Hand-over after the visit to the rental firm

They hire out welding cells by the week and want a floor-standing six-axis, hollow-wrist robot arm for arc welding. We would build 400 a year. Hirers program badly, collide with fixtures and send units back dirty. The firm's own fitters must be able to change a motor and restore the zero positions without a measuring machine.

What they need:
- 12 kg at the flange, 1.46 m reach from the base axis to the wrist centre. The load's centre of gravity may lie 100 mm ahead of the flange and 80 mm off its axis.
- At least 180°/s on the three main axes and 350°/s on the wrist axes.
- At least 150° of base turn each way.
- Path repeatability within ±0.1 mm.
- Their torch cables, up to 36 mm thick, run inside the forearm and out through the flange. Tool flange to ISO 9409-1-63-4-M6.
- Their stands offer four M16 screws from below, on a 240 mm square.
- Units are moved by fork truck, with tines up to 140 by 50 mm. The whole lifted unit stays under 280 kg and is no more than 900 mm wide at its base.
- Welding dust and splashing water: IP54. The supply is a 400 V, 16 A three-phase site socket.
- A unit may stand unplugged in the store for six months and must then start without being zeroed again.

Works cost for the arm, without its control cabinet, should stay below €11,000.

Our shop mills, turns, cuts and folds sheet, welds, cuts gears, paints and assembles. Regular suppliers cover castings, forgings, mouldings, extrusions, springs, heat treatment, drives, cables and electronics.

## Design

**What full stretch asks of each drive**

I divide the reach first. The shoulder stands 160 mm in front of axis 1 and the lower arm is 620 mm. The forearm runs 650 mm forward from a point 200 mm above the elbow, which is √(650² + 200²) = 680 mm. Together that makes 1,460 mm.

The worst static case is the whole arm level. I estimate 23 kg for the lower arm, 20 for the elbow, 15 for the forearm and 6 for the wrist. About axis 2 that gives (23·0.31 + 20·0.74 + 15·1.07 + 6·1.34 + 12·1.51)·9.81 = 630 N m. The same sum about axis 3 is about 240 N m. The load's centre lies √(210² + 80²) = 225 mm from the wrist centre, so axes 4 and 5 see 26 N m from it. Axis 6 sees 12·9.81·0.08 = 9.4 N m.

A cycloidal reducer rated at 784 N m holds axis 2 unaided, so I leave out a spring balancer. I also consider a parallel link, with motor 3 down at the shoulder. It would take 3.2 kg off the elbow, or 3.2·0.62·9.81 = 19 N m of the 630. For that 3 % the hirer gets extra joints to wear and bend. Motor 3 stays on its own axis.

| Axis | Motor | Ratio | Rated torque | Speed, and motor speed |
|---|---|---|---|---|
| 1 | 2.5 kW | 128.6 | 800 N m | 200°/s, 4,290 rpm |
| 2 | 2.5 kW | 121 | 784 N m | 200°/s, 4,030 rpm |
| 3 | 1 kW | 126 | 340 N m | 210°/s, 4,410 rpm |
| 4 | 750 W | 83.3 | 70 N m | 400°/s, 5,560 rpm |
| 5 | 400 W | 85.3 | 44 N m | 400°/s, 5,690 rpm |
| 6 | 400 W | 34.8 | 22 N m | 600°/s, 3,480 rpm |

The motors may run at 4,500 rpm on axes 1 and 2, 5,000 on axis 3 and 6,000 on the wrist. Axes 1 and 2 share one motor type and axes 5 and 6 another. That helps the cost aim and the renter's spares shelf. All have 400 V windings and a brake.

Reducer 1 carries the tilt of everything above it, and its bearings are good for 2,450 N m. Axis 2 at its peak sends down 1,960 N m. The 76 kg beyond it, standing 0.16 m out, add 120 N m, and the turret adds about 50. With the arm upright, the swinging mass also pushes sideways with about 1.8 kN, 0.23 m above the reducer. That adds some 400 N m and passes the limit by about 4 %. With the forearm level it is nearer 8 %, and with it folded down it is more still, so the controller holds axis 2 to 1,570 N m, a fifth below its peak. That leaves about 2,070 N m on the reducer with the arm upright; the folded pose has still to be worked out.

**Cables through joints that turn**

A motor on axis 1 would be the simplest drive, but it fills the centre. The harness would then go round the outside of the base. At 200 mm radius, 300° of turn needs about 1.05 m of loose cable at floor level, where the fork tines go. I take a hollow reducer instead and set the motor 108 mm behind the axis, with 24 and 84 teeth of module 2. A steel tube with a 48 mm bore carries the harness up. From a clip under the floor of the base to the grommet on the turret 1.06 m hangs free, so 170° twists it by 160° per metre.

Both gears are 42CrMo4 bar, bought tempered and hobbed last on their ground seats, so no hardening step follows to distort them.

Axis 4 is built outward from the torch cable. A 36 mm cable gets a 40 mm bore in a 42.4 mm liner. Round it stands a tube of 52 mm bore, and round that the 57 mm bore of a strain-wave reducer's input. I could put both wrist motors behind the elbow and drive through nested shafts. Two more tubes with 2.5 mm walls and 1.5 mm gaps add 16 mm to the diameter, which calls for a larger reducer. So motors 5 and 6 ride inside the forearm's fork, and only their leads and an earth wire cross axis 4 beside the torch cable. These are bonded into a flat cable 30 by 2 mm, wound in five turns in the back of the elbow like a clock spring, so it bends and does not twist.

Motor 5 drives a flat strain-wave unit in the left cheek through a belt. A thin ball bearing in the right cheek carries the other side, and both seats are bored in one set-up. Motor 6 drives a belt on the right, a bevel pair on axis 5, then a 14-tooth pinion on a 73-tooth hollow output gear. Backlash here shows at the wire tip, so an eccentric sleeve sets the spur mesh and shims set the bevels. What remains is 0.02/36.5 + 0.03/15/5.2 = 0.0009 rad, a little over 3 minutes of arc.

**Bodies that fit 400 a year**

Welded boxes would need many seams and straightening before boring. Pressure dies for a lower arm almost 790 mm long cannot be paid back at 400 a year within the cost aim. I choose sand castings, with 1.7° of draft and 3 mm of stock on machined faces. The base is grey iron and the turret ductile iron, since the base stands still and the turret's mass lies close to axis 1. Lower arm, elbow, fork, wrist body and the raised covers are A356. In iron they would weigh some 2.6 times as much, all of it out on the arm.

Aluminium needs care under screws. Twelve M10 on a 140 mm circle hold the arm to reducer 2. At 27 kN each and 0.15 friction they carry 12·27·0.15·0.07 = 3.4 kN m, above the 1.96 kN m peak. A bare 16 mm head over an 11 mm hole would press 255 MPa into the casting, more than A356 stands. Hardened 25 mm washers bring that to about 70 MPa. Pilots centre the links on axes 1 to 3, and their dowels sit in radial slots so that they only clock them.

Simple rings, cable tubes and the trunnion are turned, and the torch liner is sawn from drawn tube. Plates, flat covers and brackets are cut from sheet or plate. The 16MnCr5 wrist gears are hobbed here, and case-hardening and honing go out to suppliers.

**Collisions, lifting and storage**

A steel dog on two M12 screws at the back of the base stops axis 1. It is meant to bend in a full-speed overrun and then be renewed, to spare the castings. At full stretch it must take some 550 J; at 355·20³/4 = 710 N m its finger could bend by up to 45°. Whether it then still catches the turret's lug must be worked out, or the finger made stouter. Polyurethane blocks stop axis 3 both ways, and a buffer stops axis 2 backward, though neither is shown to do so from full speed at full stretch. Axis 3 brings about 110 J. Squeezed by half, its 12 mm blocks would push with 18 kN on average, so blocks and lug need sizing for that. Each axis has a pair of 4 mm sockets whose pins line up at zero, so a fitter restores zero with a slotted gauge. A board for two lithium cells behind the connector plate keeps the encoders' turn counts.

Lifting eyes on the turret would sit below the centre of gravity, and the arm could tip. Two fork pockets on the base do the lifting instead, each 163 by 106 mm clear. Brackets hollowed to the drum keep them close in. They are folded from 10 mm plate and only then hollowed, as the strip left at the drum is too narrow for the die. With 244 kg on the forks, each bracket's foot sees 1,200·115/(188·10²/6) = 44 MPa, and 88 at a kerb that doubles the load. An arm stretched out to one side would nearly double both, still below S235's yield point. In 6 mm plate the 44 MPa would become about 120, and the kerb would take S235 to its yield point. Rough ground has still to be tried. Underneath, a 480 mm square plate takes the stand's screws.

**Assembly and service**

Reducer 1 goes into the turret from below, and the turret on to the base. Motor 1, drive 2, lower arm, elbow and fork follow. The wrist is built and its spur mesh set on the bench, then it goes between the cheeks before reducer 5 and the trunnion. The harness is drawn in before clamps and covers close. The wrist motors have plugs under the right cover, so one can be changed without touching the coil.

**Check against the brief**

- Payload and reach: met by geometry and rated torque. Axis 2 has the least margin, 630 of 784 N m.
- Speeds: met, at 200°/s or more on the main axes and 400°/s or more on the wrist.
- Base turn: met, ±170°.
- Repeatability: to be tested.
- Torch cable: the narrowest bore is 40 mm, so 36 mm passes. How so thick a cable bends at the ends of axis 5 is to be tested.
- Tool flange and stand screws: met, with four M6 on a 63 mm circle round a 40 mm bore, and four M16 threads on a 240 mm square.
- Motor change and zeroing by the firm's own fitters: to be tested on the first unit, with the slotted gauge and the prop. The brakes sit in the motors, so an unpropped arm drops when motor 2 or 3 comes off. A telescopic steel prop with a padded fork and a strap, rated for 2.5 kN, therefore comes with the unit. It stands under the arm at least 0.5 m out from the axis it holds. With 1.5 times the estimated moments it bears 1.5·630/0.5 = 1,890 N for axis 2 and 1.5·240/0.5 = 720 N for axis 3. Only one of the two motors may be off at a time. Whether the prop reaches every pose in which a dead motor can leave the arm is part of the test.
- Tines: met, and the base is 806 mm wide over the pockets.
- Mass: met on paper. My own estimates, with turret, base, plate and pockets, add up to about 244 kg. The first unit must be weighed.
- IP54: to be tested. The greased gap where the liner turns in its rear guide is the likeliest way in.
- Supply: met at the estimated 4 kW, about 6 A.
- Six months unplugged: to be tested with the chosen encoders.
- Works cost: not costed, which must be done before release. Sand castings, shared motors and the missing balancer serve it.
- Collisions with fixtures, and dirt: not shown. What a crash does to wrist and gears must be worked out, and cleaning tried.

One weak spot I accept: motor 6 has to turn whenever axis 5 moves. Another stays open: the 14 mm power trunk bends to an estimated 63 mm radius at one end of axis 3. That is 4.5 times its thickness, and even robot-grade cable, which it must be, usually needs 7.5 to 10. The loop at the elbow must be made wider before release.

One more could hurt someone, and must be put right before any unit goes out to a hirer. Axis 2 has no hard stop forward, only the controller's limit, so that need is missed. It needs a buffered stop between turret and lower arm just past that limit, worked out for a full-speed overrun. At full stretch and 200°/s the arm carries about 420 J. A buffer like the rear one, 131 mm from the axis, has some 10 mm to take that in, which means 42 kN on average. Its force climbs as it is squeezed and ends at twice that or more, 84 kN. Its cast lug would see 84,000·36/(30·44²/6) = about 310 MPa at the root, more than A356 stands. The stop's place, its buffer and its lug have to be worked out afresh, and the rear stop's with them. The model doesn't have the forward stop, nor the prop and the slotted gauge with its pins, which are loose pieces.

design.py (build123d, millimetres) builds the pieces and their assembly, and ends with product, the parts list, where each made piece names the folder of its shop programs. Its other words: bodies: what moves as one, the first standing still; joins: how the copies of a body hold; joints: a tree, each at 0 in the pose drawn; couples: gears, screws, belts and cables; cables: drawn only; order: each copy with the way it comes from, and how far; show: about six seconds of the product at work; stands: false if it is held, hung or bolted down; mounted: what a wall, door or bench holds; yearly: how many are made in a year; spec: the ratings, loads, sizes and flows of such a product; drives: what moves each axis; tools: tool points with their payload; unit: two parts of one bought reducer or screw. Part 1 of 5:

FILE: design.py
"""Six-axis hollow-wrist arc-welding arm, 12 kg at 1.46 m, on its shipping plate with fork pockets.

Each link has a frame of its own: X forward, Y to the robot's left, Z up, with the arm at zero.
"""
from bisect import bisect
from functools import cache
from itertools import accumulate
from math import acos, atan, atan2, copysign, cos, degrees, hypot, pi, radians, sin, sqrt, tan
from typing import NamedTuple

from build123d import *


# ---------------------------------------------------------------- axes
PLATE_T = 20
SHOULDER_X, SHOULDER_Z = 160, PLATE_T + 470
ARM_L, ELBOW_Z, WRIST_X, FLANGE_X = 620, 200, 650, 110
POSE = {"axis 1": 29, "axis 2": -32, "axis 3": 26, "axis 4": 0, "axis 5": 44, "axis 6": 0}
TRAVEL = {"axis 1": (-170, 170), "axis 2": (-90, 150), "axis 3": (-150, 85), "axis 4": (-170, 170), "axis 5": (-125, 125), "axis 6": (-360, 360)}
# Positive angles of axes 2, 3 and 5 tip forward and down. The controller limits every range and brakes first; beyond it, stops hold axes 1 and 3 both ways, and axis 2 backward, though not yet from full speed at full stretch.

# ---------------------------------------------------------------- general sizes
DRAFT = 0.03  # on cast faces, 1.7 degrees
STOCK = 3  # on machined faces of castings
LEAD = 0.8  # lead-in chamfer of seats and spigots
BREAK = 0.3  # chamfer on cut edges that a hand meets
RUN = 0.1  # gap between the moving parts of a bought unit
PILOT_PLAY = 0.06  # off the radius of a reducer's pilots
SLOT_PLAY, SLOT_ROOM = 0.02, 1  # round a reducer's dowel in its slot: over the width, and at each end
TIGHT = 0.01  # off the bore that takes a bearing's outer ring, M7
CUP_PRESS = 0.03  # off the bore that takes a drawn-cup needle bearing
PRESS = 0.047  # on the radius of a turned spigot that is pressed home
TRUNK_D, CLAMP_BORE = (14, 11), 24.4  # power and signal trunk; side by side, each clamp squeezes them by 0.6
PITCH = {3: 0.5, 4: 0.7, 5: 0.8, 6: 1, 8: 1.25, 10: 1.5, 12: 1.75, 16: 2}
CLEAR = {3: 3.4, 4: 4.5, 5: 5.5, 6: 6.6, 8: 9, 10: 11, 12: 13.5, 16: 18}
HEAD = {3: 5.5, 4: 7, 5: 8.5, 6: 10, 8: 13, 10: 16, 12: 18, 16: 24}  # ISO 4762
SINK = {3: 6.5, 4: 8, 5: 10, 6: 11, 8: 15, 10: 18, 12: 20, 16: 26}


# ---------------------------------------------------------------- sketch and feature helpers
def ring(d, count, first=0):
    """Evenly spaced spots on a circle of diameter d."""
    return [(d / 2 * cos(a), d / 2 * sin(a)) for a in (radians(first + 360 * k / count) for k in range(count))]


def grid(u, v, at=(0, 0)):
    """The four corners of a rectangle u by v."""
    return [(at[0] + a * u / 2, at[1] + b * v / 2) for a, b in ((1, 1), (-1, 1), (-1, -1), (1, -1))]


def polar(r, angle):
    return r * cos(radians(angle)), r * sin(radians(angle))


def swung(point, angle):
    """A point (u, v) turned about the origin."""
    return polar(hypot(*point), angle + degrees(atan2(point[1], point[0])))


def facing(way, origin=(0, 0, 0)):
    """The plane through origin that looks along "+X", "-Y" and so on."""
    normal = [(1 if way[0] == "+" else -1) * (way[1] == name) for name in "XYZ"]
    return Plane(origin, x_dir=(0, 1, 0) if way[1] == "X" else (1, 0, 0), z_dir=normal)


def joined(arcs):
    """A closed wire through (start, middle, end) arcs, with straights between them; a sharp corner has no middle."""
    edges = []
    for (start, middle, end), following in zip(arcs, arcs[1:] + arcs[:1]):
        if middle is not None:
            edges.append(Edge.make_three_point_arc(start, middle, end))
        if (following[0] - end).length > 1e-6:
            edges.append(Edge.make_line(end, following[0]))
    return Wire(edges)


def chamfered(corners):
    """Corners with each chamfer, written (u, v, -size), as two plain points."""
    out = []
    for k, corner in enumerate(corners):
        if len(corner) < 3 or corner[2] > 0:
            out.append(corner)
            continue
        for u, v, *_ in (corners[k - 1], corners[(k + 1) % len(corners)]):
            t = -corner[2] / hypot(u - corner[0], v - corner[1])
            out.append((corner[0] + t * (u - corner[0]), corner[1] + t * (v - corner[1])))
    return out


def outline(corners):
    """A closed wire through corners (u, v), (u, v, radius) or (u, v, -chamfer)."""
    corners = chamfered(corners)
    points, arcs = [Vector(*c[:2]) for c in corners], []
    for k, (p, corner) in enumerate(zip(points, corners)):
        if len(corner) < 3:
            arcs.append((p, None, p))
            continue
        a, b = (points[k - 1] - p).normalized(), (points[(k + 1) % len(points)] - p).normalized()
        half, r = acos(a.dot(b)) / 2, corner[2]
        arcs.append((p + a * (r / tan(half)), p + (a + b).normalized() * (r / sin(half) - r), p + b * (r / tan(half))))
    return joined(arcs)


def band(circles, inset=0.0):
    """A closed wire drawn anticlockwise round circles (u, v, radius), like a belt; a negative radius is a hollow."""
    circles = [(Vector(u, v), r - inset) for u, v, r in circles]
    pairs = zip(circles, circles[1:] + circles[:1])
    leaving = [atan2((q - p).Y, (q - p).X) - acos((r - s) / (q - p).length) for (p, r), (q, s) in pairs]
    arcs = []
    for k, (centre, r) in enumerate(circles):
        sweep = copysign(copysign(1, r) * (leaving[k] - leaving[k - 1]) % (2 * pi), r)
        arcs.append(tuple(centre + Vector(cos(a), sin(a)) * r for a in (leaving[k - 1] + sweep * t for t in (0, 0.5, 1))))
    return joined(arcs)


def rounded_box(u, v, r, at=(0, 0)):
    """The circles of a rectangle u by v with corners of radius r."""
    return [(*c, r) for c in grid(u - 2 * r, v - 2 * r, at)]


def spun(section, on=Plane.XY):
    """A half section with corners (r, h) or (r, h, radius), revolved about the plane's normal."""
    upright = Plane(on.origin, x_dir=on.x_dir, z_dir=-on.y_dir)
    return Solid.revolve(upright * Face(outline(section)), 360, Axis(on.origin, on.z_dir))


def turn(section, on=Plane.XY, mode=Mode.ADD):
    add(spun(section, on), mode=mode)


def sleeve(bore, d, low, high):
    """The half section of a plain ring or disc."""
    return [(bore / 2, low), (d / 2, low), (d / 2, high), (bore / 2, high)]


def prism(wire, on, height, mode=Mode.ADD):
    extrude(on * Face(wire), amount=height, dir=on.z_dir, mode=mode)


def stack(circles, on, levels, ruled=True):
    """A loft through the band round circles at levels (height, inset)."""
    return Solid.make_loft([on.offset(h) * band(circles, inset) for h, inset in levels], ruled)


def drafted(circles, on, low, high, inset=0.0):
    """A block over the band round circles that is widest at the parting, height 0."""
    heights = [low, 0, high] if low < 0 < high else [low, high]
    return stack(circles, on, [(h, inset + abs(h) * DRAFT) for h in heights])


def section(x, y0, y1, z0, z1, n, slope):
    """The outline across X at x: y0 to y1 wide at the parting z = 0, z0 to z1 high; n is 2 for an ellipse, 6 for nearly square."""
    y, half, edges = (y0 + y1) / 2, (y1 - y0) / 2, []
    for high in (z1, z0):
        lean = min(slope * abs(high), 0.6 * half)
        turns = [k * pi / 400 for k in range(401)]
        rise = [abs(sin(t)) ** (2 / n) if 0 < k < 400 else 0 for k, t in enumerate(turns)]
        fine = [Vector(x, y + (half - lean * r) * copysign(abs(cos(t)) ** (2 / n), cos(t)), high * r) for t, r in zip(turns, rise)]
        run = [0, *accumulate((b - a).length for a, b in zip(fine, fine[1:]))]
        spots = [(bisect(run, s := run[-1] * k / 12) - 1, s) for k in range(1, 12)]
        points = [fine[0], *(fine[i] + (fine[i + 1] - fine[i]) * ((s - run[i]) / (run[i + 1] - run[i])) for i, s in spots), fine[-1]]
        ways = [Vector(0, -lean, way * high).normalized() * (run[-1] / 12) for way in (1, -1)]
        edges.append(Edge.make_spline(points, ways, parameters=list(range(13)), scale=False))
    return Wire(edges)


def barrel(row, radius):
    """Rows that close the end at this row with a barrel about Y."""
    x, y0, y1, z0, z1, n = row
    return [(x + radius * (1 - sqrt(1 - f * f)), y0, y1, z0 * f, z1 * f, n) for f in (0.12, 0.2, 0.3, 0.4, 0.5, 0.6, 0.7, 0.8, 0.87, 0.93, 0.97, 0.99, 1)]


def even(rows, count):
    """Rows at even steps, on curves that pass through the given ones and never overshoot them."""
    steps = [hypot(b[0] - a[0], max(abs(v - u) for u, v in zip(a[1:5], b[1:5]))) for a, b in zip(rows, rows[1:])]
    rates = [[(v - u) / h for u, v in zip(a, b)] for a, b, h in zip(rows, rows[1:], steps)]
    slopes = [rates[0], *([2 * p * q / (p + q) if p * q > 0 else 0 for p, q in zip(a, b)] for a, b in zip(rates, rates[1:])), rates[-1]]
    out = []
    for i in range(count):
        s, k = i * sum(steps) / (count - 1), 0
        while k < len(steps) - 1 and s > steps[k]:
            s, k = s - steps[k], k + 1
        t, h = s / steps[k], steps[k]
        out.append([(1 + 2 * t) * (1 - t) ** 2 * a + t * (1 - t) ** 2 * h * p + t * t * (3 - 2 * t) * b + t * t * (t - 1) * h * q
                    for a, b, p, q in zip(rows[k], rows[k + 1], slopes[k], slopes[k + 1])])
    return out


def flowing(rows, at, wall=0, count=14):
    """A smooth solid along the plane's X through rows (x, y0, y1, z0, z1, n), drafted both ways from z = 0; with wall, the room inside it."""
    rows = [(x, y0 + wall, y1 - wall, z0 + wall, z1 - wall, n) for x, y0, y1, z0, z1, n in rows]
    return Solid.make_loft([at * section(*row, DRAFT) for row in even(rows, count)])


# ---------------------------------------------------------------- machined features: each starts in a face whose normal points out of the metal
class Holes(NamedTuple):
    """Drilled, reamed or tapped holes. sink: (diameter, depth) of a counterbore; above: how far metal may stand over the face; in_jig: reamed on the drill press."""
    name: str
    face: Plane
    spots: list
    d: float
    depth: float
    kind: str = "drill"
    through: bool = False
    sink: tuple = (0, 0)
    above: float = 0
    fine: float = 0
    in_jig: bool = False

    @property
    def pitch(self):
        return self.fine or PITCH[self.d]

    @property
    def drill_d(self):
        return self.d if self.kind == "drill" else round(20 * (self.d - (self.pitch if self.kind == "tap" else 0.2))) / 20

    @property
    def drill_depth(self):
        return self.depth if self.through or self.kind == "drill" else self.depth + (2 * self.pitch if self.kind == "tap" else 0.5 if self.in_jig else 1)

    def tools(self):
        r, core, top, floor = self.d / 2, self.drill_d / 2, self.above + 0.01, -self.drill_depth
        mouth = [(self.sink[0] / 2, top), (self.sink[0] / 2, -self.sink[1]), (r, -self.sink[1])] if self.sink[0] else [(r, top)]
        point = [(core, -self.depth), (core, floor)] * (floor < -self.depth) + [(0, floor - core * tan(radians(31 if self.in_jig else 20)) * (not self.through))]
        tool = spun([(0, top), *mouth, (r, -self.depth), *point])
        return [self.face.location * Pos(*spot) * tool for spot in self.spots]

    def seats(self, lift=0):
        """Where the screws of these holes bear."""
        return [self.face.location * Pos(*spot, lift - self.sink[1]) for spot in self.spots]

    def threads(self):
        return [{"male": False, "d": self.d, "pitch": self.pitch, "from": list(self.face.from_local_coords((*spot, 0))),
                 "to": list(self.face.from_local_coords((*spot, -self.depth)))} for spot in self.spots]


class Seat(NamedTuple):
    """A face cleaned up over the diameter pad, and a bore of steps (diameter, depth) with a lead-in. cored: the hole as cast."""
    name: str
    face: Plane
    pad: float
    steps: tuple = ()
    cored: float = 0
    above: float = STOCK
    lead: float = LEAD

    def tools(self):
        top, section, level = self.above + 1, [], -self.lead
        for d, depth in self.steps:
            section += [(d / 2, level), (d / 2, -depth)]
            level = -depth
        mouth = [(section[0][0] + self.lead, 0)] if section else []
        rim = [(self.pad / 2, top), (self.pad / 2, 0)] if self.pad else [(mouth[0][0], top)]
        return [spun([(0, top), *rim, *mouth, *section, (0, level if section else 0)], self.face)]


class Pocket(NamedTuple):
    """A floor or window u by v with corners of radius r; with r = 0, a face that is milled right across."""
    name: str
    face: Plane
    u: float
    v: float
    r: float = 0
    depth: float = 0
    above: float = STOCK

    def tools(self):
        wire = band(rounded_box(self.u, self.v, self.r)) if self.r else outline(grid(self.u, self.v))
        return [Solid.extrude(self.face.offset(-self.depth) * Face(wire), self.face.z_dir * (self.depth + self.above + 1))]


class Groove(NamedTuple):
    """A closed groove whose middle runs like a belt round circles."""
    name: str
    face: Plane
    circles: list
    width: float
    depth: float

    def path(self, inset=0.0):
        return band(self.circles, inset) if len(self.circles) > 1 else Wire.make_circle(self.circles[0][2] - inset)

    def tools(self):
        floor = Face(self.path(-self.width / 2), [self.path(self.width / 2)])
        return [Solid.extrude(self.face.offset(-self.depth) * floor, self.face.z_dir * (self.depth + 1))]


class Slots(NamedTuple):
    """Slots for dowels, each pointing at the face's origin. A pilot centres the piece, so their flanks only clock it."""
    name: str
    face: Plane
    spots: list
    width: float
    depth: float

    def paths(self):
        return [band([(*polar(hypot(u, v) + way * SLOT_ROOM, degrees(atan2(v, u))), self.width / 2) for way in (-1, 1)]) for u, v in self.spots]

    def tools(self):
        return [Solid.extrude(self.face.offset(-self.depth) * Face(path), self.face.z_dir * (self.depth + 1)) for path in self.paths()]


def tapped(name, face, spots, m, depth, through=False, above=0):
    return Holes(name, face, spots, m, depth, "tap", through, above=above)


def bolted(name, face, spots, m, depth, sunk=0, above=0):
    """Clearance holes for screws of size m, counterbored by sunk."""
    return Holes(name, face, spots, CLEAR[m], depth, "drill", True, (SINK[m], sunk) if sunk else (0, 0), above)


def reamed(name, face, spots, d, depth, through=False):
    return Holes(name, face, spots, d, depth, "ream", through)


def zero_socket(point, outward):
    """Each axis has one on either side of its joint. At the axis's zero their two pins stand in line, and a slotted gauge drops over both."""
    return Holes("zero socket", Plane(point, z_dir=outward), [(0, 0)], 4, 5, "ream", above=2, in_jig=True)


def machine(*features):
    add([tool for feature in features for tool in feature.tools()], mode=Mode.SUBTRACT, clean=False)


def casting(skin, *rooms):
    add(skin, clean=False)
    for room in rooms:
        add(room, mode=Mode.SUBTRACT, clean=False)


def roof(face, pull, half):
    """Trims the stock on a face that stands along the pull to a roof, with its ridge on the parting."""
    across = Plane(face.origin, x_dir=pull, z_dir=Vector(pull).cross(face.z_dir))
    prism(outline([(-half, 1.8), (0, 1.8 + 0.02 * half), (half, 1.8), (half, 30), (-half, 30)]), across.offset(-half), 2 * half, Mode.SUBTRACT)


def flipped(spots):
    """Spots as seen from the other side of the part."""
    return [(u, -v, *r) for u, v, *r in spots]


UP, DOWN, RIGHT, LEFT, FRONT = (facing(way) for way in ("+Z", "-Z", "-Y", "+Y", "+X"))
UPRIGHT = Plane((0, 0, 0), x_dir=(0, 0, 1), z_dir=(0, 1, 0))  # rows rise along Z, with the parting at y = 0


# ---------------------------------------------------------------- bought drives: main sizes as in catalogues of their class
class Servo(NamedTuple):
    frame: float
    flange_t: float
    notch: float  # where the corner notches for the screws begin
    pilot: float
    pilot_h: float
    circle: float
    screw: int
    shaft: float
    shaft_l: float
    key: float  # width; 0 for a plain shaft
    lengths: tuple  # stator, brake, encoder
    cap: float
    shoulder: float = 8  # of the shaft, from the flange

    @property
    def spots(self):
        return ring(self.circle, 4, 45)

    @property
    def sockets(self):
        """Where the power and the encoder lead leave, on the side +Y."""
        stator, brake, encoder = self.lengths
        aside, out = (self.frame / 6, 16) if self.key else (8, 5.5)
        return [(u, self.frame / 2 + out, -stator - brake / 2) for u in (-aside, aside)]


SERVO_130 = Servo(130, 14, 44, 110, 5, 145, 8, 22, 45, 6, (118, 47, 16), 110)
SERVO_80 = Servo(80, 8, 26, 70, 3, 90, 6, 19, 35, 6, (80, 36, 14), 66)
SERVO_750 = SERVO_80._replace(flange_t=9, lengths=(62, 36, 14))
SERVO_400 = Servo(60, 7, 20, 50, 3, 70, 5, 14, 30, 0, (62, 32, 26), 46, 4)
KEY_H = 2.5  # how far a key stands out of its shaft


class Reducer(NamedTuple):
    """Heights run from the face of the case's flange, positive toward the output."""
    flange_d: float
    flange_t: float
    spigot_d: float
    spigot_l: float
    nose_d: float
    nose_h: float
    output_d: float
    output_h: float
    back_h: float
    bore: float
    case_screws: tuple  # circle, count, size, depth of counterbore
    output_screws: tuple  # circle, count, size, depth of thread; an odd count leaves one place of the pattern to the dowel
    dowels: tuple  # on the same circle: diameter, length, count

    @property
    def case_spots(self):
        return ring(*self.case_screws[:2], 180 / self.case_screws[1])

    @property
    def output_spots(self):
        circle, count = self.output_screws[:2]
        return ring(circle, count + 1)[1:] if count % 2 else ring(circle, count, 180 / count)

    def dowel_holes(self, face):
        """In the output, or in the link that lies on it: each takes half of the dowel."""
        d, length, count = self.dowels
        return reamed("dowels", face, ring(self.output_screws[0], count), d, length / 2 + 0.5)

    def dowel_slots(self, face):
        """In a link whose pilot is too close a fit for round holes as well."""
        holes = self.dowel_holes(face)
        return Slots("dowel slots", face, holes.spots, holes.d + SLOT_PLAY, holes.depth)

    @property
    def case_holes(self):
        return bolted("case screws", UP.offset(self.flange_t), self.case_spots, self.case_screws[2], self.flange_t, self.case_screws[3])

    @property
    def output_holes(self):
        return tapped("output screws", UP.offset(self.output_h), self.output_spots, *self.output_screws[2:])


REDUCER_1 = Reducer(250, 20, 199, 26, 196, 36, 172, 42, -26, 80, (233, 14, 10, 0), (142, 12, 10, 18), (10, 24, 1))  # RV-100C size
REDUCER_2 = Reducer(222, 20, 190, 28, 190, 37, 160, 42, -43, 26, (207, 16, 8, 0), (140, 12, 10, 18), (10, 30, 2))  # RV-80E size
REDUCER_3 = Reducer(159, 16, 133, 22, 130, 34, 112, 39, -27, 20, (146, 16, 6, 0), (90, 10, 8, 17), (8, 28, 2))  # RV-42N size
REDUCER_4 = Reducer(160, 14, 124, 38, 124, 14, 114, 18, -38, 64.2, (146, 12, 5, 5.5), (86, 12, 5, 12), (5, 16, 1))  # strain wave, size 40
REDUCER_5 = Reducer(90, 9, 74, 22, 58, 13, 62, -27, 9, 13.2, (82, 8, 4, 0), (52, 7, 5, 9), (5, 12, 1))  # strain wave, size 25, output on the spigot's side
RATIO = {1: 36.75, 2: 121, 3: 126, 4: 50, 5: 80}
CORD, GLAND_DEPTH, GLAND_W, GLAND_AT = 2, 1.5, 2.8, -8  # O-rings on the pilots
SQUEEZED = GLAND_DEPTH / CORD
FACE_RINGS = {"Carrier": (70, CORD), "Carrier 2": (118, CORD), "Carrier 3": (71, CORD), "Tube": (55, CORD),
              "Large motor": (SERVO_130.pilot, CORD), "Motor 3": (SERVO_80.pilot, 1.5)}  # bore and cord of O-rings under flanges


def recess(name, below=0):
    """The step that squeezes one of these O-rings by a quarter, and that it fills to four fifths."""
    bore, cord = FACE_RINGS[name]
    return bore + 2.6 * cord, below + SQUEEZED * cord


class Gear(NamedTuple):
    module: float
    teeth: int
    shift: float = 0
    backlash: float = 0.1

    @property
    def pitch_r(self):
        return self.module * self.teeth / 2

    @property
    def tip_r(self):
        return self.pitch_r + self.module * (1 + self.shift)


# The pair of axis 1 is hobbed last, on its ground seats, from bar that comes tempered to 300 HB: no quench distorts it, and its flanks bear 410 MPa, 710 at the peak.
PINION_1, WHEEL_1 = Gear(2, 24, 0, 0.07), Gear(2, 84, 0, 0.07)
# Both meshes of axis 6 are set at assembly: the spur pair, case-hardened and then honed, by an eccentric sleeve, and the bevel pair by two shims. They leave 3.3 minutes of arc at the flange.
PINION_6, WHEEL_6 = Gear(1, 14, 0.3, 0.01), Gear(1, 73, -0.3, 0.01)
BEVEL_PINION, BEVEL_WHEEL, BEVEL_FACE = Gear(1, 15, 0, 0.015), Gear(1, 30, 0, 0.015), 5.5
BELT_PITCH, BELT_W, BELT_BACK = 5, 9, 1.7  # HTD 5M
GROOVE_DEPTH, GROOVE_R, GROOVE_FLARE, GROOVE_TIP_R = 2.2, 1.6, 6, 0.5  # the pulleys' HTD 5M groove: depth, bottom radius, flank angle and tip radius
TEETH = {"wrist motor": 15, "motor 4": 30, "axis 4": 50, "axis 5": 16, "axis 6": 50}


def pulley_r(name):
    return TEETH[name] * BELT_PITCH / (2 * pi) - 0.57


# ---------------------------------------------------------------- base
PLATE_W, PLATE_CORNER = 480, 20
FOOT_Z, DRUM_TOP, DRUM_R, BASE_WALL = PLATE_T + 24, 300, 175, 7
FOOT = [(182, 202, 30), (0, 900, -690), (-182, 202, 30), (-182, -202, 30), (0, -900, -690), (182, -202, 30)]
ANCHORS, DOWELS, POCKET_SCREWS = grid(340, 380), [(141, -179), (-141, -179)], grid(380, 232)
STAND_SCREWS = grid(240, 240)
BOTTOM_D, BOTTOM_T, BOTTOM_Z, BOTTOM_OPENING, BOTTOM_SCREWS = 382, 1.5, PLATE_T + 8, 354, ring(368, 16, 11.25)  # cover under the base
REDUCER_1_Z, FLOOR_Z = 262, 200  # the turret's seat, and the underside of the base's floor
CARRIER_1_Z = REDUCER_1_Z - REDUCER_1.output_h
FLOOR_UNDER, FLOOR_T, HUB_RING_R, RIB_T, RIB_DEPTHS = FLOOR_Z + 4, (17, 10), 88, 7, (42, 18)  # floor and ribs at the hub and at the drum
BOSS_Z, CLIP_BOSS, EARTH_BOSS = 160, (124, 0), polar(124, 120)  # under two of the ribs
TUBE_1_D, TUBE_1_BORE, TUBE_1_TOP, TUBE_1_SCREWS = 55, 48, 340, ring(72, 4, 45)
GROMMET_D, GROMMET_Z, GROMMET_H = 60, TUBE_1_TOP + 4, 18  # it turns with the turret
TRUNKS_AT, TRUNKS_ASIDE, TRUNKS_TURN = (0, -10), (5.5, -7), 248  # how the trunks lie in the grommet
GROMMET_HOLES = [(-15, -8, 3), (-15, 6, 9), (-7, 15, 6), (15, 6, 9), (7, 15, 6), (10, -12, 3)]  # the turret's earth wire, the leads of motors 1 and 2, the lower arm's earth wire
CLIPS = {"harness": (32, 20, 26, 6), "lead": (12, 12, 17, 4)}  # DIN 3016 clips: bundle, width, from the bundle to the screw, screw
DOG_Y, DOG_Z, DOG_T, DOG_FOOT, DOG_W, DOG_SPAN = 178, 245, 20, (96, 34), 20, 64  # stop of axis 1, at the back
PANEL_Y, PANEL_Z, PANEL_W, PANEL_H, PANEL_T = 236, 112, 210, 140, 5  # connector plate at the back
PANEL_WINDOW = (180, 110, 8)
PANEL_SCREWS = [*grid(194, 124), (0, 62), (0, -62)]
SOCKETS = {"power": ((0, 35), 130), "signal": ((48, -35), 83)}  # Han 24B and Han 10B bulkhead housings: place, and length between the screws
SOCKET_W, SOCKET_SPAN, SOCKET_CUTOUT, LEVER_W = 43, 32, 35, 57
BOARD_AT, BOARD_W, BOARD_H, BOARD_T, BOARD_SCREWS, STANDOFF_L = (-42, -24), 56, 80, 1.6, (48, 72), 15
STANDOFFS = grid(*BOARD_SCREWS[::-1], BOARD_AT)
CELLS, CELL_PEGS = [(-9.2, 24), (9.2, 24)], [(6, -2.75), (-6, -49.2)]  # plus poles of two AA holders, and their pegs
EARTH_AT, BATTERY_PLUG = BOARD_AT, (0, 35)
POCKET_X, POCKET_W, POCKET_Z, POCKET_H, POCKET_L, POCKET_T = 236, 167, 68, 114, 390, 4
BRACKET_L, BRACKET_Z, BRACKET_X, BRACKET_T, BRACKET_BEND, POCKET_BEND = 304, FOOT_Z + 1, 172, 10, 12, 5

# ---------------------------------------------------------------- turret
SKIRT_Z, SKIRT_R, DECK_Z = DRUM_TOP + 2, 176, 340
ZERO_1_ANGLE = -34  # the zero socket in the skirt, from the turret's front
MOTOR_1_X = -(PINION_1.pitch_r + WHEEL_1.pitch_r)
GEAR_1_Z, GEAR_1_W, GEAR_1_SCREWS = 297, 16, ring(90, 6)
BEARING_1, BEARING_1_Z, SEAL_1 = (65, 85, 10), 316, (TUBE_1_D, 72, 8)  # bore, outside, width
REDUCER_2_Y, MOTOR_2_Y, MOTOR_2_WELL = -43, 53, 88
AXIS_2 = facing("+Y", (SHOULDER_X, 0, SHOULDER_Z))
SHOULDER = [(0, REDUCER_2_Y - STOCK), (113, REDUCER_2_Y - STOCK), (133, -16, 50), (133, 0), (131, 78, 38), (0, 80)]
NECK = [(325, 24, 166, -104, 112, 2.6), (352, 34, 174, -74, 86, 2.8), (380, 37, 196, -46, 62, 3.2), (420, 37, 228, -38, 54, 3.5), (480, 40, 240, -36, 50, 3.5)]
NECK_RIB_T, NECK_RIB_TOP = 10, 400  # inside the neck, on the parting
LOOP_BRACKET_AT, LOOP_BRACKET_TURN = (-66, -122), 256  # the harness leaves the turret this way

# ---------------------------------------------------------------- lower arm: rows along it (height, outer y, inner y, back, front, fullness)
ARM_ROWS = [(45, -192, -74, -93, 93, 5.5), (90, -220, -96, -81, 81, 5), (140, -236, -121, -70, 70, 4.5), (200, -239, -140, -62, 62, 4),
            (300, -242, -155, -54, 54, 4), (400, -243, -161, -50, 50, 4), (480, -234, -156, -50, 50, 4), (545, -217, -136, -56, 56, 4.5)]
HUB_R, HUB_Y, HUB_FLOOR, HUB_CUP = 98, -82, -120, 85
HEAD_R, HEAD_Y, HEAD_FLOOR, HEAD_CUP, HEAD_RIM = 70, -118, -142, 60, -191
HUB_BOSS_D, HEAD_BOSS_D = 184, 128  # they carry the seats on reducers 2 and 3 all round
ARM_WALL, PILOT_DEPTH = 8, 3
LUG_W, LUG_2, LUG_3 = 44, (131, -81), (ARM_L - 89, -90)  # stop lugs: height and y of their buffers; that of axis 3 runs on under the pad for its buffers' whole length
BUFFER_2, BUFFER_3, BUFFER_3_SCREWS = (30, 20), (12, 40, 12), [(0, 12), (0, -12)]  # diameter and height on axis 2; width, length and height of the blocks on axis 3
OVERRUN = 2  # degrees from each end of axis 3's range to its buffer
REAR_STOP_Z = SHOULDER_Z - LUG_W / 2 - BUFFER_2[1] - 4
ARM_PADS = {"mouth": (146, -240), "top": (533, -216)}  # harness clamps: height and face
ARM_OVALS, OVAL_SPAN, OVAL_R = [(172, -248), (458, -245)], 32, 9  # oval pads for a torch cable's holders: height and face, span of the two holes, end radius
ARM_SPINE = [(290, -238, -214, -5, 5, 6), (350, -245, -221, -12, 12, 6), (420, -245, -221, -20, 20, 6), (480, -237, -213, -31, 31, 6), (525, -226, -202, -39, 39, 6),
             (565, -200, -176, -40, 40, 6)]  # a raised band that tapers down the outer side from the head
ARM_WINDOW = (488, 503)
CLAMP_SPAN, CLAMP_H, CLAMP_W, HOLDER_T = 40, 17, 18, 6
CLAMP_SCREWS = [(CLAMP_SPAN / 2, 0), (-CLAMP_SPAN / 2, 0)]
HOLDER_REACH = {"turret": 66, "mouth": 56}

# ---------------------------------------------------------------- elbow
REDUCER_3_Y, MOTOR_3_Y, STOP_3_Y, REDUCER_4_X, ELBOW_WALL = -82, -15, LUG_3[1] - BUFFER_3[1] / 2, 202, 6
AXIS_4 = facing("+X", (0, 0, ELBOW_Z))
ELBOW_NECK = [(-46, -20, 50, -18, 12, 3), (-16, -40, 92, -26, 22, 3.5), (22, -40, 124, -30, 32, 4), (70, -10, 156, -32, 40, 4.5), (120, 18, 178, -34, 42, 4.5), (165, 34, 186, -36, 44, 4.5)]
ELBOW_ROWS = [(20, -92, 60, -58, 56, 4), (105, -100, 74, -68, 63, 3.5), (165, -92, 78, -77, 75, 2.6), (REDUCER_4_X + 5, -81, 81, -81, 81, 2)]
BOX_AT, BOX_W, BOX_H, BOX_R, BOX_Y, CAP_H = (110, ELBOW_Z + 6), 182, 152, 28, 150, 29
BOX = rounded_box(BOX_W, BOX_H, BOX_R, BOX_AT)
BOX_RIM = BOX_Y * DRAFT
CAP_STEP, CAP_CORNER = 2, [(10, 208), (10, 120), (104, 120)]  # the cap is stepped down across the corner where the harness enters
CAP_SCREWS = [(BOX_AT[0] + u * (BOX_W / 2 - 9.5), BOX_AT[1] + v * (BOX_H / 2 - 9.5)) for u, v in ((1, 0), (0, 1), (-1, 0), (0, -1))]
FEEDER_Z, FEEDER_PADS, FEEDER_SPAN = ELBOW_Z + 117, (76, 143), 56
MOTOR_4_AT, MOTOR_4_X = (133, ELBOW_Z + 31), 109
INLET_AT = (-108, ELBOW_Z - 30)  # the harness enters the box from behind
GREASE_3 = [(-50, 8), (-40, 34)]
GLANDS, GLAND_Y, GLAND_AT_LEADS = [(124, ELBOW_Z - 54), (140, ELBOW_Z + 79)], 70, (-3.6, 3.6)  # one for both leads of motor 3, one for motor 4
TIE_AT = (GLANDS[0][0], GLAND_Y + 44, 114)  # cable tie on the leads of motor 3
INLET_D, INLET_SPAN = 34, 46
GUIDE_X, GUIDE_D, GUIDE_BORE, GUIDE_FLANGE, GUIDE_SCREWS = 23, 100, 96, 120, ring(111, 4, 45)  # the torch cable's way into the elbow, and the room of the wrist leads' coil
MOTOR_PLATE, MOTOR_PLATE_T, MOTOR_PLATE_SLOTS = (104, 66), 6, grid(86, 40)
MOTOR_4_PLATE, MOTOR_4_SLOTS = (96, 108), grid(56, 92)
HATCH_X, HATCH_W, HATCH_OPENING, HATCH_T, HATCH_SCREWS = 58.5, 84, 64, 1.5, grid(72, 72)  # behind the pulley of motor 4
PLUGS, PLUG_L, PLUG_SHEET = {"power": (14, 10), "encoder": (14, 14)}, 26, 1.5  # mated pairs of 6 and 9 poles, which latch in sheet
PLUG_PANEL_AT, PLUG_PANEL_Y, PLUG_PANEL_SCREWS = (150, BOX_AT[1]), 106, [(0, 52), (0, -52)]  # behind the elbow's cap
PANEL_PLUGS = {(axis, kind): (u, v) for axis, v in ((3, -30), (5, -10), (6, 10), (4, 30)) for kind, u in (("power", -11), ("encoder", 11))}
GASKET_SHEET, GASKET_T = 1.5, 1.2  # as cut, and as squeezed

# ---------------------------------------------------------------- forearm
ROOT_X, ROOT_R, ROOT_BORE, ROOT_SCREWS = 238, 78, 100, ring(132, 10)
TUBE_4_D, TUBE_4_BORE, TUBE_4_END = 55, 52, 64  # it keeps the wrist's leads off the wave generator
ROOT_FRONT = ROOT_X + 4  # the face of the forearm's flange
LINER_D, LINER_BORE, LINER_FRONT, LINER_MITRE = 42.4, 40, 256, 16  # the torch cable's own passage, inside that tube; its mouth is cut aslant
TAIL_D, FLAT_T, LEAD_ANGLES = 4.5, 2, (55, 66, 84, 102, 120)  # round tails of the trunks and the wrist motors; the wrist's flat leads lie between tube and liner
LEAD_R = (LINER_D + FLAT_T) / 2 + 0.3
ROOM_FLOOR, HOOD_R, HOOD_TOP, HOOD_X = (19, 25), 34, 27, (250, 263)  # the floor of the motors' room runs back to a collar round the liner: its front below and above
LEAD_WAY = (20, 14, 256)  # half width, floor and end of the notch in that collar where the leads rise
CHEEK_Y, RIM_Y, BELT_FLOOR, MOTOR_PAD_Y, BRIDGE_X, COVER_H = 62, 86, 70, 68, 492, 17
RIM_W, COVER_WALL, SCREW_INSET = 8, 4, 7
RIM_FOOT = 2  # the rim thickens at the belt room's floor, and feeds its bosses as the casting freezes
ARCH = {side: [(WRIST_X, 0, r), (*hollow, -25), (365, -560, 670), (310, 82, 26), (308, 38, 24), (390, -385, -397)]
        for side, r, hollow in ((-1, 67, (619, 88)), (1, 59, (632, 83)))}  # -1 is the right side
COVER_SCREWS = {side: [(346, 102), (455, 96), (534, 82), (608, 58), (706, 23), (672, -56), (577, -24), under_belt, (387, 19), (312, 21)]
                for side, under_belt in ((-1, (485, 7)), (1, (520, -2)))}
DOME_H = 6  # each cover swells over the axis of the wrist
WRIST_MOTORS = {-1: (435, 58), 1: (352, 58)}  # motor 6 on the right, motor 5 on the left
BELT_Y = 87  # inner edge of both belts
PLUG_HATCH, PLUG_BRACKET_AT, PLUG_BRACKET = (87, 46), (334, 58), (17, 26, 68)  # under the right cover; foot, leg and length
PLUG_BRACKET_SCREWS, PLUG_HEIGHT = [(10.5, 30), (10.5, -30)], 15
BRACKET_PLUGS = {(6, "power"): -22, (5, "encoder"): -7, (5, "power"): 7, (6, "encoder"): 22}
REDUCER_5_Y, CHEEK_BOSS_Y, BEARING_5, BEARING_5_Y = 72, 59, (60, 78, 10), -66

# ---------------------------------------------------------------- wrist
LUG_R, LUG_Y, FAR_LUG_Y, COLLAR_R, COLLAR_X, RING_X, RING_FRONT = 61, -60, 47, 58, 43, 72, 101
PINION_6_Y = -(PINION_6.pitch_r + WHEEL_6.pitch_r)
BEARING_6, SEAL_6_FRONT, SEAL_6_REAR = (60, 90, 13), (75, 90, 8), (50, 62, 6)
BEARING_608, BEARING_688, BEARING_688_X, NEEDLES, NEEDLES_X, CROSS_PIN_X = (8, 22, 7), (8, 16, 5), 20, (12, 16, 10), 41, 13
ECCENTRIC_D, ECCENTRICITY, SHIM_T = 20, 0.25, 0.2  # the sleeve of those two bearings
SADDLE_X, SADDLE_W, SADDLE_L, SADDLE_D, SADDLE_H, SADDLE_SCREWS = 34, 10, 40, 18, (6, 16), [(0, 14.5), (0, -14.5)]  # the clamp that sits in the sleeve's waist; underside and top from the sleeve's axis
SADDLE_PLAY = 0.15  # off the clamp's width, in the waist and in its pocket
GEAR_6_X, GEAR_6_W, BEARING_6_X, SPLIT_6_X = 52, 11, 65, 73
GEAR_6_FLOOR, SEAL_6_X = GEAR_6_X - 1.5, COLLAR_X + 1
TRUNNION_PILOT, TRUNNION_END, TRUNNION_SCREWS, BEVEL_SEAL = 42, -84, grid(20, 47), (12, 22, 5)
WRIST_CAP_PEG, WRIST_CAP_STEPS = (10.05, 8), ((32.5, 7.5), (22, 10))  # the cap on the far lug: its peg, which is pressed in, and the radius and height of each step
RING_CIRCLE = 105
RING_SCREWS, FLANGE_SCREWS = ring(RING_CIRCLE, 8, 22.5), ring(51, 8, 22.5)
RING_DOWEL, FLANGE_DOWEL, ROOT_DOWEL = ([(0, RING_CIRCLE / 2)], 4, 12), ([(25.5, 0)], 4, 12), ([(0, 66)], 6, 16)  # place, diameter, length
FLANGE_D, FLANGE_BORE, FLANGE_CIRCLE = 80, 40, 63  # ISO 9409-1-63-4-M6

TURRET = Rot(0, 0, POSE["axis 1"] - 90)
ARM = TURRET * Pos(SHOULDER_X, 0, SHOULDER_Z) * Rot(0, POSE["axis 2"], 0)
ELBOW = ARM * Pos(0, 0, ARM_L) * Rot(0, POSE["axis 3"], 0)
FOREARM = ELBOW * Pos(0, 0, ELBOW_Z) * Rot(POSE["axis 4"], 0, 0)
WRIST = FOREARM * Pos(WRIST_X, 0, 0) * Rot(0, POSE["axis 5"], 0)


# ================================================================ castings: a skin with stock on it, less its cored rooms, then machined
# ---------------------------------------------------------------- base
BACK = facing("+Y", (0, PANEL_Y, PANEL_Z))
ANCHOR_HOLES = Holes("anchor screws", UP.offset(FOOT_Z), ANCHORS, CLEAR[16], FOOT_Z - PLATE_T, through=True, sink=(34, 4), above=1)
CARRIER_1_HOLES = bolted("carrier screws", DOWN.offset(-FLOOR_Z), REDUCER_1.output_spots, 10, CARRIER_1_Z - FLOOR_Z)
FLOOR_HOLES = Holes("fixture holes", DOWN.offset(-FLOOR_UNDER), ring(260, 6, 30), 9, 16, through=True, above=1)  # plugged after machining
PANEL_FACE = Pocket("face of the connector box", BACK.shift_origin((0, PANEL_Y, 105)), PANEL_W + 20, 180, above=5)
DOG_FACE = Pocket("seat of the stop dog", facing("+Y", (0, DOG_Y, DOG_Z + 4)), DOG_FOOT[0] + 14, DOG_FOOT[1] + 12, above=6)
DOG_TAPS = tapped("stop dog screws", facing("+Y", (0, DOG_Y, DOG_Z)), ring(DOG_SPAN, 2), 12, 22, True)
CLIP_TAP, BASE_EARTH = (Holes(name, DOWN.offset(-BOSS_Z), flipped([spot]), m, 2 * m, "tap", False, (24, 0), STOCK) for name, spot, m in (("harness clip", CLIP_BOSS, 6), ("earth screw", EARTH_BOSS, 4)))
BASE_ZERO = zero_socket((*polar(DRUM_R + 0.4, ZERO_1_ANGLE - 90), DRUM_TOP - 12), (*polar(1, ZERO_1_ANGLE - 90), 0))
BOTTOM_TAPS = tapped("bottom cover screws", DOWN.offset(-BOTTOM_Z), BOTTOM_SCREWS, 4, 7)
PANEL_TAPS = tapped("connector plate screws", BACK, PANEL_SCREWS, 5, 10)
WEEP_HOLE = Holes("drain of the reducer's well", Plane((*polar(184, 60), FLOOR_UNDER + FLOOR_T[1] + 5), x_dir=(0, 0, 1), z_dir=(*polar(1, 60), 0)), [(0, 0)], 8, 18, through=True)
POCKET_TAPS = Holes("pocket screws", UP.offset(BRACKET_Z), POCKET_SCREWS, 12, BRACKET_Z - PLATE_T, "tap", True, (32, 0), STOCK)
BASE_CUTS = [
    Pocket("foot", DOWN.offset(-PLATE_T), 440, 490),
    Seat("underside of the floor", DOWN.offset(-FLOOR_Z), 166, (recess("Tube"),), 46),
    CLIP_TAP,
    BASE_EARTH,
    Seat("seat of the bottom cover", DOWN.offset(-PLATE_T), 0, ((BOTTOM_D + 2, BOTTOM_Z - PLATE_T),), BOTTOM_OPENING, 0),
    BOTTOM_TAPS,
    CARRIER_1_HOLES,
    tapped("cable tube screws", DOWN.offset(-FLOOR_Z), TUBE_1_SCREWS, 5, 11),
    Holes("dowels", DOWN.offset(-PLATE_T), flipped(DOWELS), 12.2, FOOT_Z - PLATE_T + 1, through=True),
    Seat("rim", UP.offset(DRUM_TOP), 2 * DRUM_R + 20, cored=2 * DRUM_R - 24),
    Seat("seat of reducer 1", UP.offset(CARRIER_1_Z + PILOT_DEPTH), 196, ((REDUCER_1.output_d, PILOT_DEPTH), recess("Carrier", PILOT_DEPTH), (TUBE_1_D, CARRIER_1_Z + PILOT_DEPTH - FLOOR_Z + 1)), 46),
    REDUCER_1.dowel_slots(UP.offset(CARRIER_1_Z)),
    ANCHOR_HOLES,
    POCKET_TAPS,
]


@cache
def base_skin():
    with BuildPart() as skin:
        add(drafted(FOOT, UP.offset(PLATE_T - STOCK), 0, FOOT_Z - PLATE_T + STOCK))
        turn([(0, FOOT_Z - 4), (208, FOOT_Z - 4), (207, FOOT_Z + 1), (199, FOOT_Z + 6, 12), (179, 258, 6), (DRUM_R + 1, 264), (DRUM_R, DRUM_TOP + STOCK), (0, DRUM_TOP + STOCK)])
        add(stack(rounded_box(PANEL_W + 14, 124, 8, (0, PANEL_Y + 5 - 62)), UP, [(PLATE_T - STOCK, 0), (PANEL_Z + PANEL_H / 2 + 3, 3)]))
        add(stack(rounded_box(DOG_FOOT[0] + 10, 32, 5, (0, DOG_Y - 11)), UP, [(PANEL_Z + PANEL_H / 2, 0), (DOG_Z + DOG_FOOT[1] / 2 + 1, 2.2)]))  # pad of the stop dog
        with Locations(*POCKET_SCREWS):
            turn([(0, FOOT_Z - 2), (15, FOOT_Z - 2), (14, BRACKET_Z + 2), (0, BRACKET_Z + 2)])
    return skin.part


@cache
def base_rooms():
    inside, ribs = DRUM_R - BASE_WALL - 2, FLOOR_UNDER - RIB_DEPTHS[0]
    with BuildPart() as room:
        turn([(0, -25), (181, -25), (187, PLATE_T - STOCK), (187, BOTTOM_Z - STOCK, 2.5), (BOTTOM_OPENING / 2, BOTTOM_Z - STOCK), (BOTTOM_OPENING / 2, BOTTOM_Z + 12, 2),
              (199 - BASE_WALL, BOTTOM_Z + 12, 4), (199 - BASE_WALL, FOOT_Z + 6), (184 - BASE_WALL, FLOOR_UNDER, 10),
              (HUB_RING_R + 10, FLOOR_UNDER, 5), (HUB_RING_R + 7.5, ribs, 3), (HUB_RING_R + 0.5, ribs, 3), (HUB_RING_R - 1, FLOOR_Z - STOCK, 3),
              (23, FLOOR_Z - STOCK), (23, CARRIER_1_Z + 6), (94, CARRIER_1_Z + 6, 3), (99, FLOOR_UNDER + FLOOR_T[0], 5), (183 - BASE_WALL, FLOOR_UNDER + FLOOR_T[1], 8), (inside + 4, 262), (inside, 272),
              (inside, DRUM_TOP + STOCK), (inside - 5, DRUM_TOP + 35), (0, DRUM_TOP + 35)])
        add(drafted(rounded_box(PANEL_W - 4, PANEL_H - 4, 10, (0, PANEL_Z - 3)), RIGHT.offset(-120), 13 - PANEL_Y + 120, 0))
        add(drafted(rounded_box(*PANEL_WINDOW, (0, PANEL_Z)), RIGHT.offset(14 - PANEL_Y), -20, 0))  # the window
        add(stack(rounded_box(PANEL_WINDOW[0] + 18, 40, 4, (0, PANEL_Y + 22)), UP, [(PLATE_T - STOCK, 0), (PANEL_Z + PANEL_WINDOW[1] / 2 + 7, 3)]))  # its print, which drops to the parting
        rib = outline([(HUB_RING_R + 4, FLOOR_UNDER + 2), (HUB_RING_R + 4, ribs + 1), (CLIP_BOSS[0], ribs + 1), (186, FLOOR_UNDER - RIB_DEPTHS[1]), (186, FLOOR_UNDER + 2)])
        with PolarLocations(0, 6):  # ribs under the floor, deepest at the hub's ring
            add(Solid.extrude(RIGHT.offset(-RIB_T / 2) * Face(rib), (0, -RIB_T, 0)), mode=Mode.SUBTRACT)
        with Locations(CLIP_BOSS, EARTH_BOSS):
            turn([(0, BOSS_Z - STOCK), (9, BOSS_Z - STOCK), (10, FLOOR_UNDER + 2), (0, FLOOR_UNDER + 2)], mode=Mode.SUBTRACT)
        prism(band(rounded_box(DOG_SPAN + 28, 30, 6, (0, DOG_Y - 7))), UP.offset(FLOOR_UNDER + 2), DOG_Z + 15 - FLOOR_UNDER - 2, Mode.SUBTRACT)  # metal behind the stop dog
    return [room.part]


def make_base():
    with BuildPart() as base:
        casting(base_skin(), *base_rooms())
        machine(*BASE_CUTS, FLOOR_HOLES, PANEL_FACE, PANEL_TAPS, DOG_FACE, DOG_TAPS, WEEP_HOLE, BASE_ZERO)
    return base.part


# ---------------------------------------------------------------- turret
MOTOR_1_FACE = facing("+Z", (MOTOR_1_X, 0, DECK_Z))
REDUCER_1_FACE = DOWN.offset(-REDUCER_1_Z)
REDUCER_2_FACE = facing("-Y", (SHOULDER_X, REDUCER_2_Y, SHOULDER_Z))
MOTOR_2_FACE = AXIS_2.offset(MOTOR_2_Y)
LOOP_PAD = Plane((*LOOP_BRACKET_AT, DECK_Z), x_dir=(*polar(1, LOOP_BRACKET_TURN - 90), 0), z_dir=(0, 0, 1))
GREASE_1 = Holes("grease plugs 1", UP.offset(DECK_Z), [(-18, 74), (-18, -74)], 10, 18, "tap", True, (20, 0), 14, 1)
GREASE_2 = Holes("grease plugs 2", MOTOR_2_FACE, [(0, 76), (0, -76)], 10, 22, "tap", True, fine=1)
TURRET_EARTH = tapped("earth screw", LOOP_PAD, [(0, -24)], 4, 7)
# The arm is lifted by its fork pockets alone: the turret lies below the centre of gravity, and has no thread for an eye.
DECK_HOLES = Holes("fixture holes", UP.offset(DECK_Z - 2.5), [(-14, 144), (-14, -144)], FLOOR_HOLES.d, 14, through=True, above=4)  # plugged after machining
TURRET_ZEROS = [zero_socket((*polar(SKIRT_R - 2.5, ZERO_1_ANGLE), SKIRT_Z + 20), (*polar(1, ZERO_1_ANGLE), 0)), zero_socket((SHOULDER_X - SHOULDER[3][0], 6, SHOULDER_Z), (-1, 0, 0))]

TURRET_CUTS = [
    Seat("seat of reducer 1", REDUCER_1_FACE, REDUCER_1.flange_d + 20, ((REDUCER_1.spigot_d, REDUCER_1.spigot_l + 2),), REDUCER_1.spigot_d - 5),
    Seat("seats of bearing and seal", DOWN.offset(-BEARING_1_Z), 104, ((BEARING_1[1] - TIGHT, BEARING_1[2] + 0.5), (SEAL_1[1], BEARING_1[2] + SEAL_1[2] + 2), (GROMMET_D, GROMMET_Z + GROMMET_H + 2 - BEARING_1_Z)), 50, 2),
    tapped("case screws 1", REDUCER_1_FACE, REDUCER_1.case_spots, 10, 18),
    Pocket("pad of motor 1", MOTOR_1_FACE.shift_origin((MOTOR_1_X - 5, 0, DECK_Z)), 146, 136, 10, above=8),
    Seat("pilot of motor 1", MOTOR_1_FACE, 0, (recess("Large motor"), (SERVO_130.pilot, SERVO_130.pilot_h + 2),), 60, 0),
    tapped("motor 1 screws", MOTOR_1_FACE, SERVO_130.spots, 8, 15),
    Pocket("pad of the harness holder", LOOP_PAD.shift_origin(LOOP_PAD.from_local_coords((0, 11))), 66, 94, 10, above=6),
    TURRET_EARTH,
    tapped("harness holder screws", LOOP_PAD, CLAMP_SCREWS, 6, 12),
    GREASE_1,
    Seat("seat of reducer 2", REDUCER_2_FACE, 232, ((REDUCER_2.spigot_d, REDUCER_2.spigot_l + 4),), REDUCER_2.spigot_d - 6, 8),
    tapped("case screws 2", REDUCER_2_FACE, REDUCER_2.case_spots, 8, 17),
    Seat("seat of motor 2", MOTOR_2_FACE, 2 * MOTOR_2_WELL - 3, (recess("Large motor"), (SERVO_130.pilot, 17)), SERVO_130.pilot - 6),
    tapped("motor 2 screws", MOTOR_2_FACE, SERVO_130.spots, 8, 15),
    GREASE_2,
]


@cache
def turret_skin():
    with BuildPart() as skin:
        turn([(0, SKIRT_Z), (SKIRT_R, SKIRT_Z), (SKIRT_R - 3, DECK_Z - 6, 18), (100, DECK_Z + 2), (0, DECK_Z + 7)])
        turn([(0, REDUCER_1_Z - 12), (156, REDUCER_1_Z - 10), (158, SKIRT_Z + 4), (0, SKIRT_Z + 4)])
        turn([(0, DECK_Z), (GROMMET_D / 2 + 7, DECK_Z), (GROMMET_D / 2 + 6, GROMMET_Z + GROMMET_H, 2), (0, GROMMET_Z + GROMMET_H + 1.5)])  # collar of the grommet
        turn(SHOULDER, AXIS_2)
        add(flowing(NECK, UPRIGHT))
        add(drafted(rounded_box(140, 39, 5, (MOTOR_1_X, DECK_Z - 16)), RIGHT, -70, 70))  # under motor 1
        add(drafted(rounded_box(64, 22, 5, (LOOP_BRACKET_AT[0], DECK_Z - 4.5)), RIGHT, 0, 146))
        add(drafted(rounded_box(32, 22, 3, (174, SKIRT_Z)), RIGHT, -18, 18))  # stop lug of axis 1, and the buttress over it
        add(drafted([(158, SKIRT_Z + 5, 4), (187, SKIRT_Z + 5, 4), (183, SKIRT_Z + 14, 8), (168, 362, 5), (152, 362, 5)], RIGHT, -42, 34))
        add(drafted(rounded_box(36, 36, 5, (30, REAR_STOP_Z - 16)), RIGHT, 0, 95))  # rear stop of axis 2, and its root
        add(drafted(rounded_box(76, 40, 6, (48, REAR_STOP_Z - 16)), RIGHT, -26, 36))
    return skin.part


@cache
def turret_rooms():
    spigot, bottom = REDUCER_1.flange_d / 2 + 4, REDUCER_1_Z - STOCK
    with BuildPart() as hub:  # the metal round reducer 1 and its gears
        turn([(REDUCER_1.spigot_d / 2 - 2.5, bottom), (spigot, bottom), (spigot, bottom + 26, 3), (106, bottom + 36, 6), (106, DECK_Z + 2), (25, DECK_Z + 8), (25, BEARING_1_Z - 2),
              (50, BEARING_1_Z - 2), (54, DECK_Z - 10, 4), (REDUCER_1.spigot_d / 2 - 1.5, DECK_Z - 10, 8)])
        turn([(0, GEAR_1_Z - 21), (14, GEAR_1_Z - 21), (38, GEAR_1_Z - 13, 5), (38, DECK_Z), (0, DECK_Z)], facing("+Z", (MOTOR_1_X, 0, 0)))
        prism(band(rounded_box(124, 128, 12, (MOTOR_1_X, 0))), UP.offset(DECK_Z - 22), 22)
        turn(sleeve(0, 66, DECK_Z - 17, DECK_Z), facing("+Z", (*LOOP_BRACKET_AT, 0)))
        turn(sleeve(0, REDUCER_1.spigot_d - 5, bottom - 1, BEARING_1_Z - 2), mode=Mode.SUBTRACT)
        turn([(0, GEAR_1_Z - 14), (8, GEAR_1_Z - 14), (12, GEAR_1_Z - 7), (30, GEAR_1_Z - 6), (30, DECK_Z + 31), (0, DECK_Z + 31)], facing("+Z", (MOTOR_1_X, 0, 0)), Mode.SUBTRACT)
    with BuildPart() as under:
        turn([(0, bottom - 44), (SKIRT_R - 2, bottom - 40), (SKIRT_R + 1, SKIRT_Z), (SKIRT_R - 9, SKIRT_Z), (SKIRT_R - 11, DECK_Z - 15, 10), (100, DECK_Z - 8), (0, DECK_Z - 3)])
        add(flowing(NECK, UPRIGHT, 9, 10))
        turn(SHOULDER, AXIS_2, Mode.SUBTRACT)
        turn([(0, DECK_Z - 10), (25, DECK_Z - 10), (25, DECK_Z + 48), (0, DECK_Z + 50)])
        turn([(0, DECK_Z - 14), (30, DECK_Z - 14), (30, DECK_Z + 30), (0, DECK_Z + 32)], facing("+Z", (MOTOR_1_X, 0, 0)))
        add(hub.part, mode=Mode.SUBTRACT)
        rib = outline([(100, REDUCER_1_Z + 4), (spigot, REDUCER_1_Z + 4), (157, SKIRT_Z + 2, 10), (SKIRT_R, SKIRT_Z + 2), (SKIRT_R, NECK_RIB_TOP), (100, NECK_RIB_TOP)])
        prism(rib, RIGHT.offset(-NECK_RIB_T / 2), NECK_RIB_T, Mode.SUBTRACT)  # it stands the shoulder and the front of the skirt on the hub
    seat, pilot = REDUCER_2.spigot_d / 2 - 3, SERVO_130.pilot / 2 - 3
    chamber = spun([(0, -86), (seat - 3, -86), (seat, REDUCER_2_Y - STOCK), (seat, -14), (123, -8, 10), (122, 66, 20), (96, 68, 5), (94, 33, 6),
                    (pilot + 4, 33), (pilot, 38), (pilot, MOTOR_2_Y + STOCK), (MOTOR_2_WELL, MOTOR_2_Y + STOCK), (MOTOR_2_WELL + 1, 82), (MOTOR_2_WELL, 110), (0, 110)], AXIS_2)
    return [under.part, chamber]


def make_turret():
    with BuildPart() as turret:
        casting(turret_skin(), *turret_rooms())
        machine(*TURRET_CUTS, DECK_HOLES, *TURRET_ZEROS)
    return turret.part


# ---------------------------------------------------------------- lower arm
ALONG_ARM = Plane((0, 0, 0), x_dir=(0, 0, 1), z_dir=(-1, 0, 0))
AXIS_3 = facing("+Y", (0, 0, ARM_L))
HUB_HOLES = bolted("hub screws", RIGHT.offset(-HUB_FLOOR), REDUCER_2.output_spots, 10, HUB_Y - HUB_FLOOR)._replace(sink=(26, 14))  # counterbored for heavy washers
HEAD_HOLES = bolted("head screws", facing("-Y", (0, HEAD_FLOOR, ARM_L)), REDUCER_3.output_spots, 8, HEAD_Y - HEAD_FLOOR)
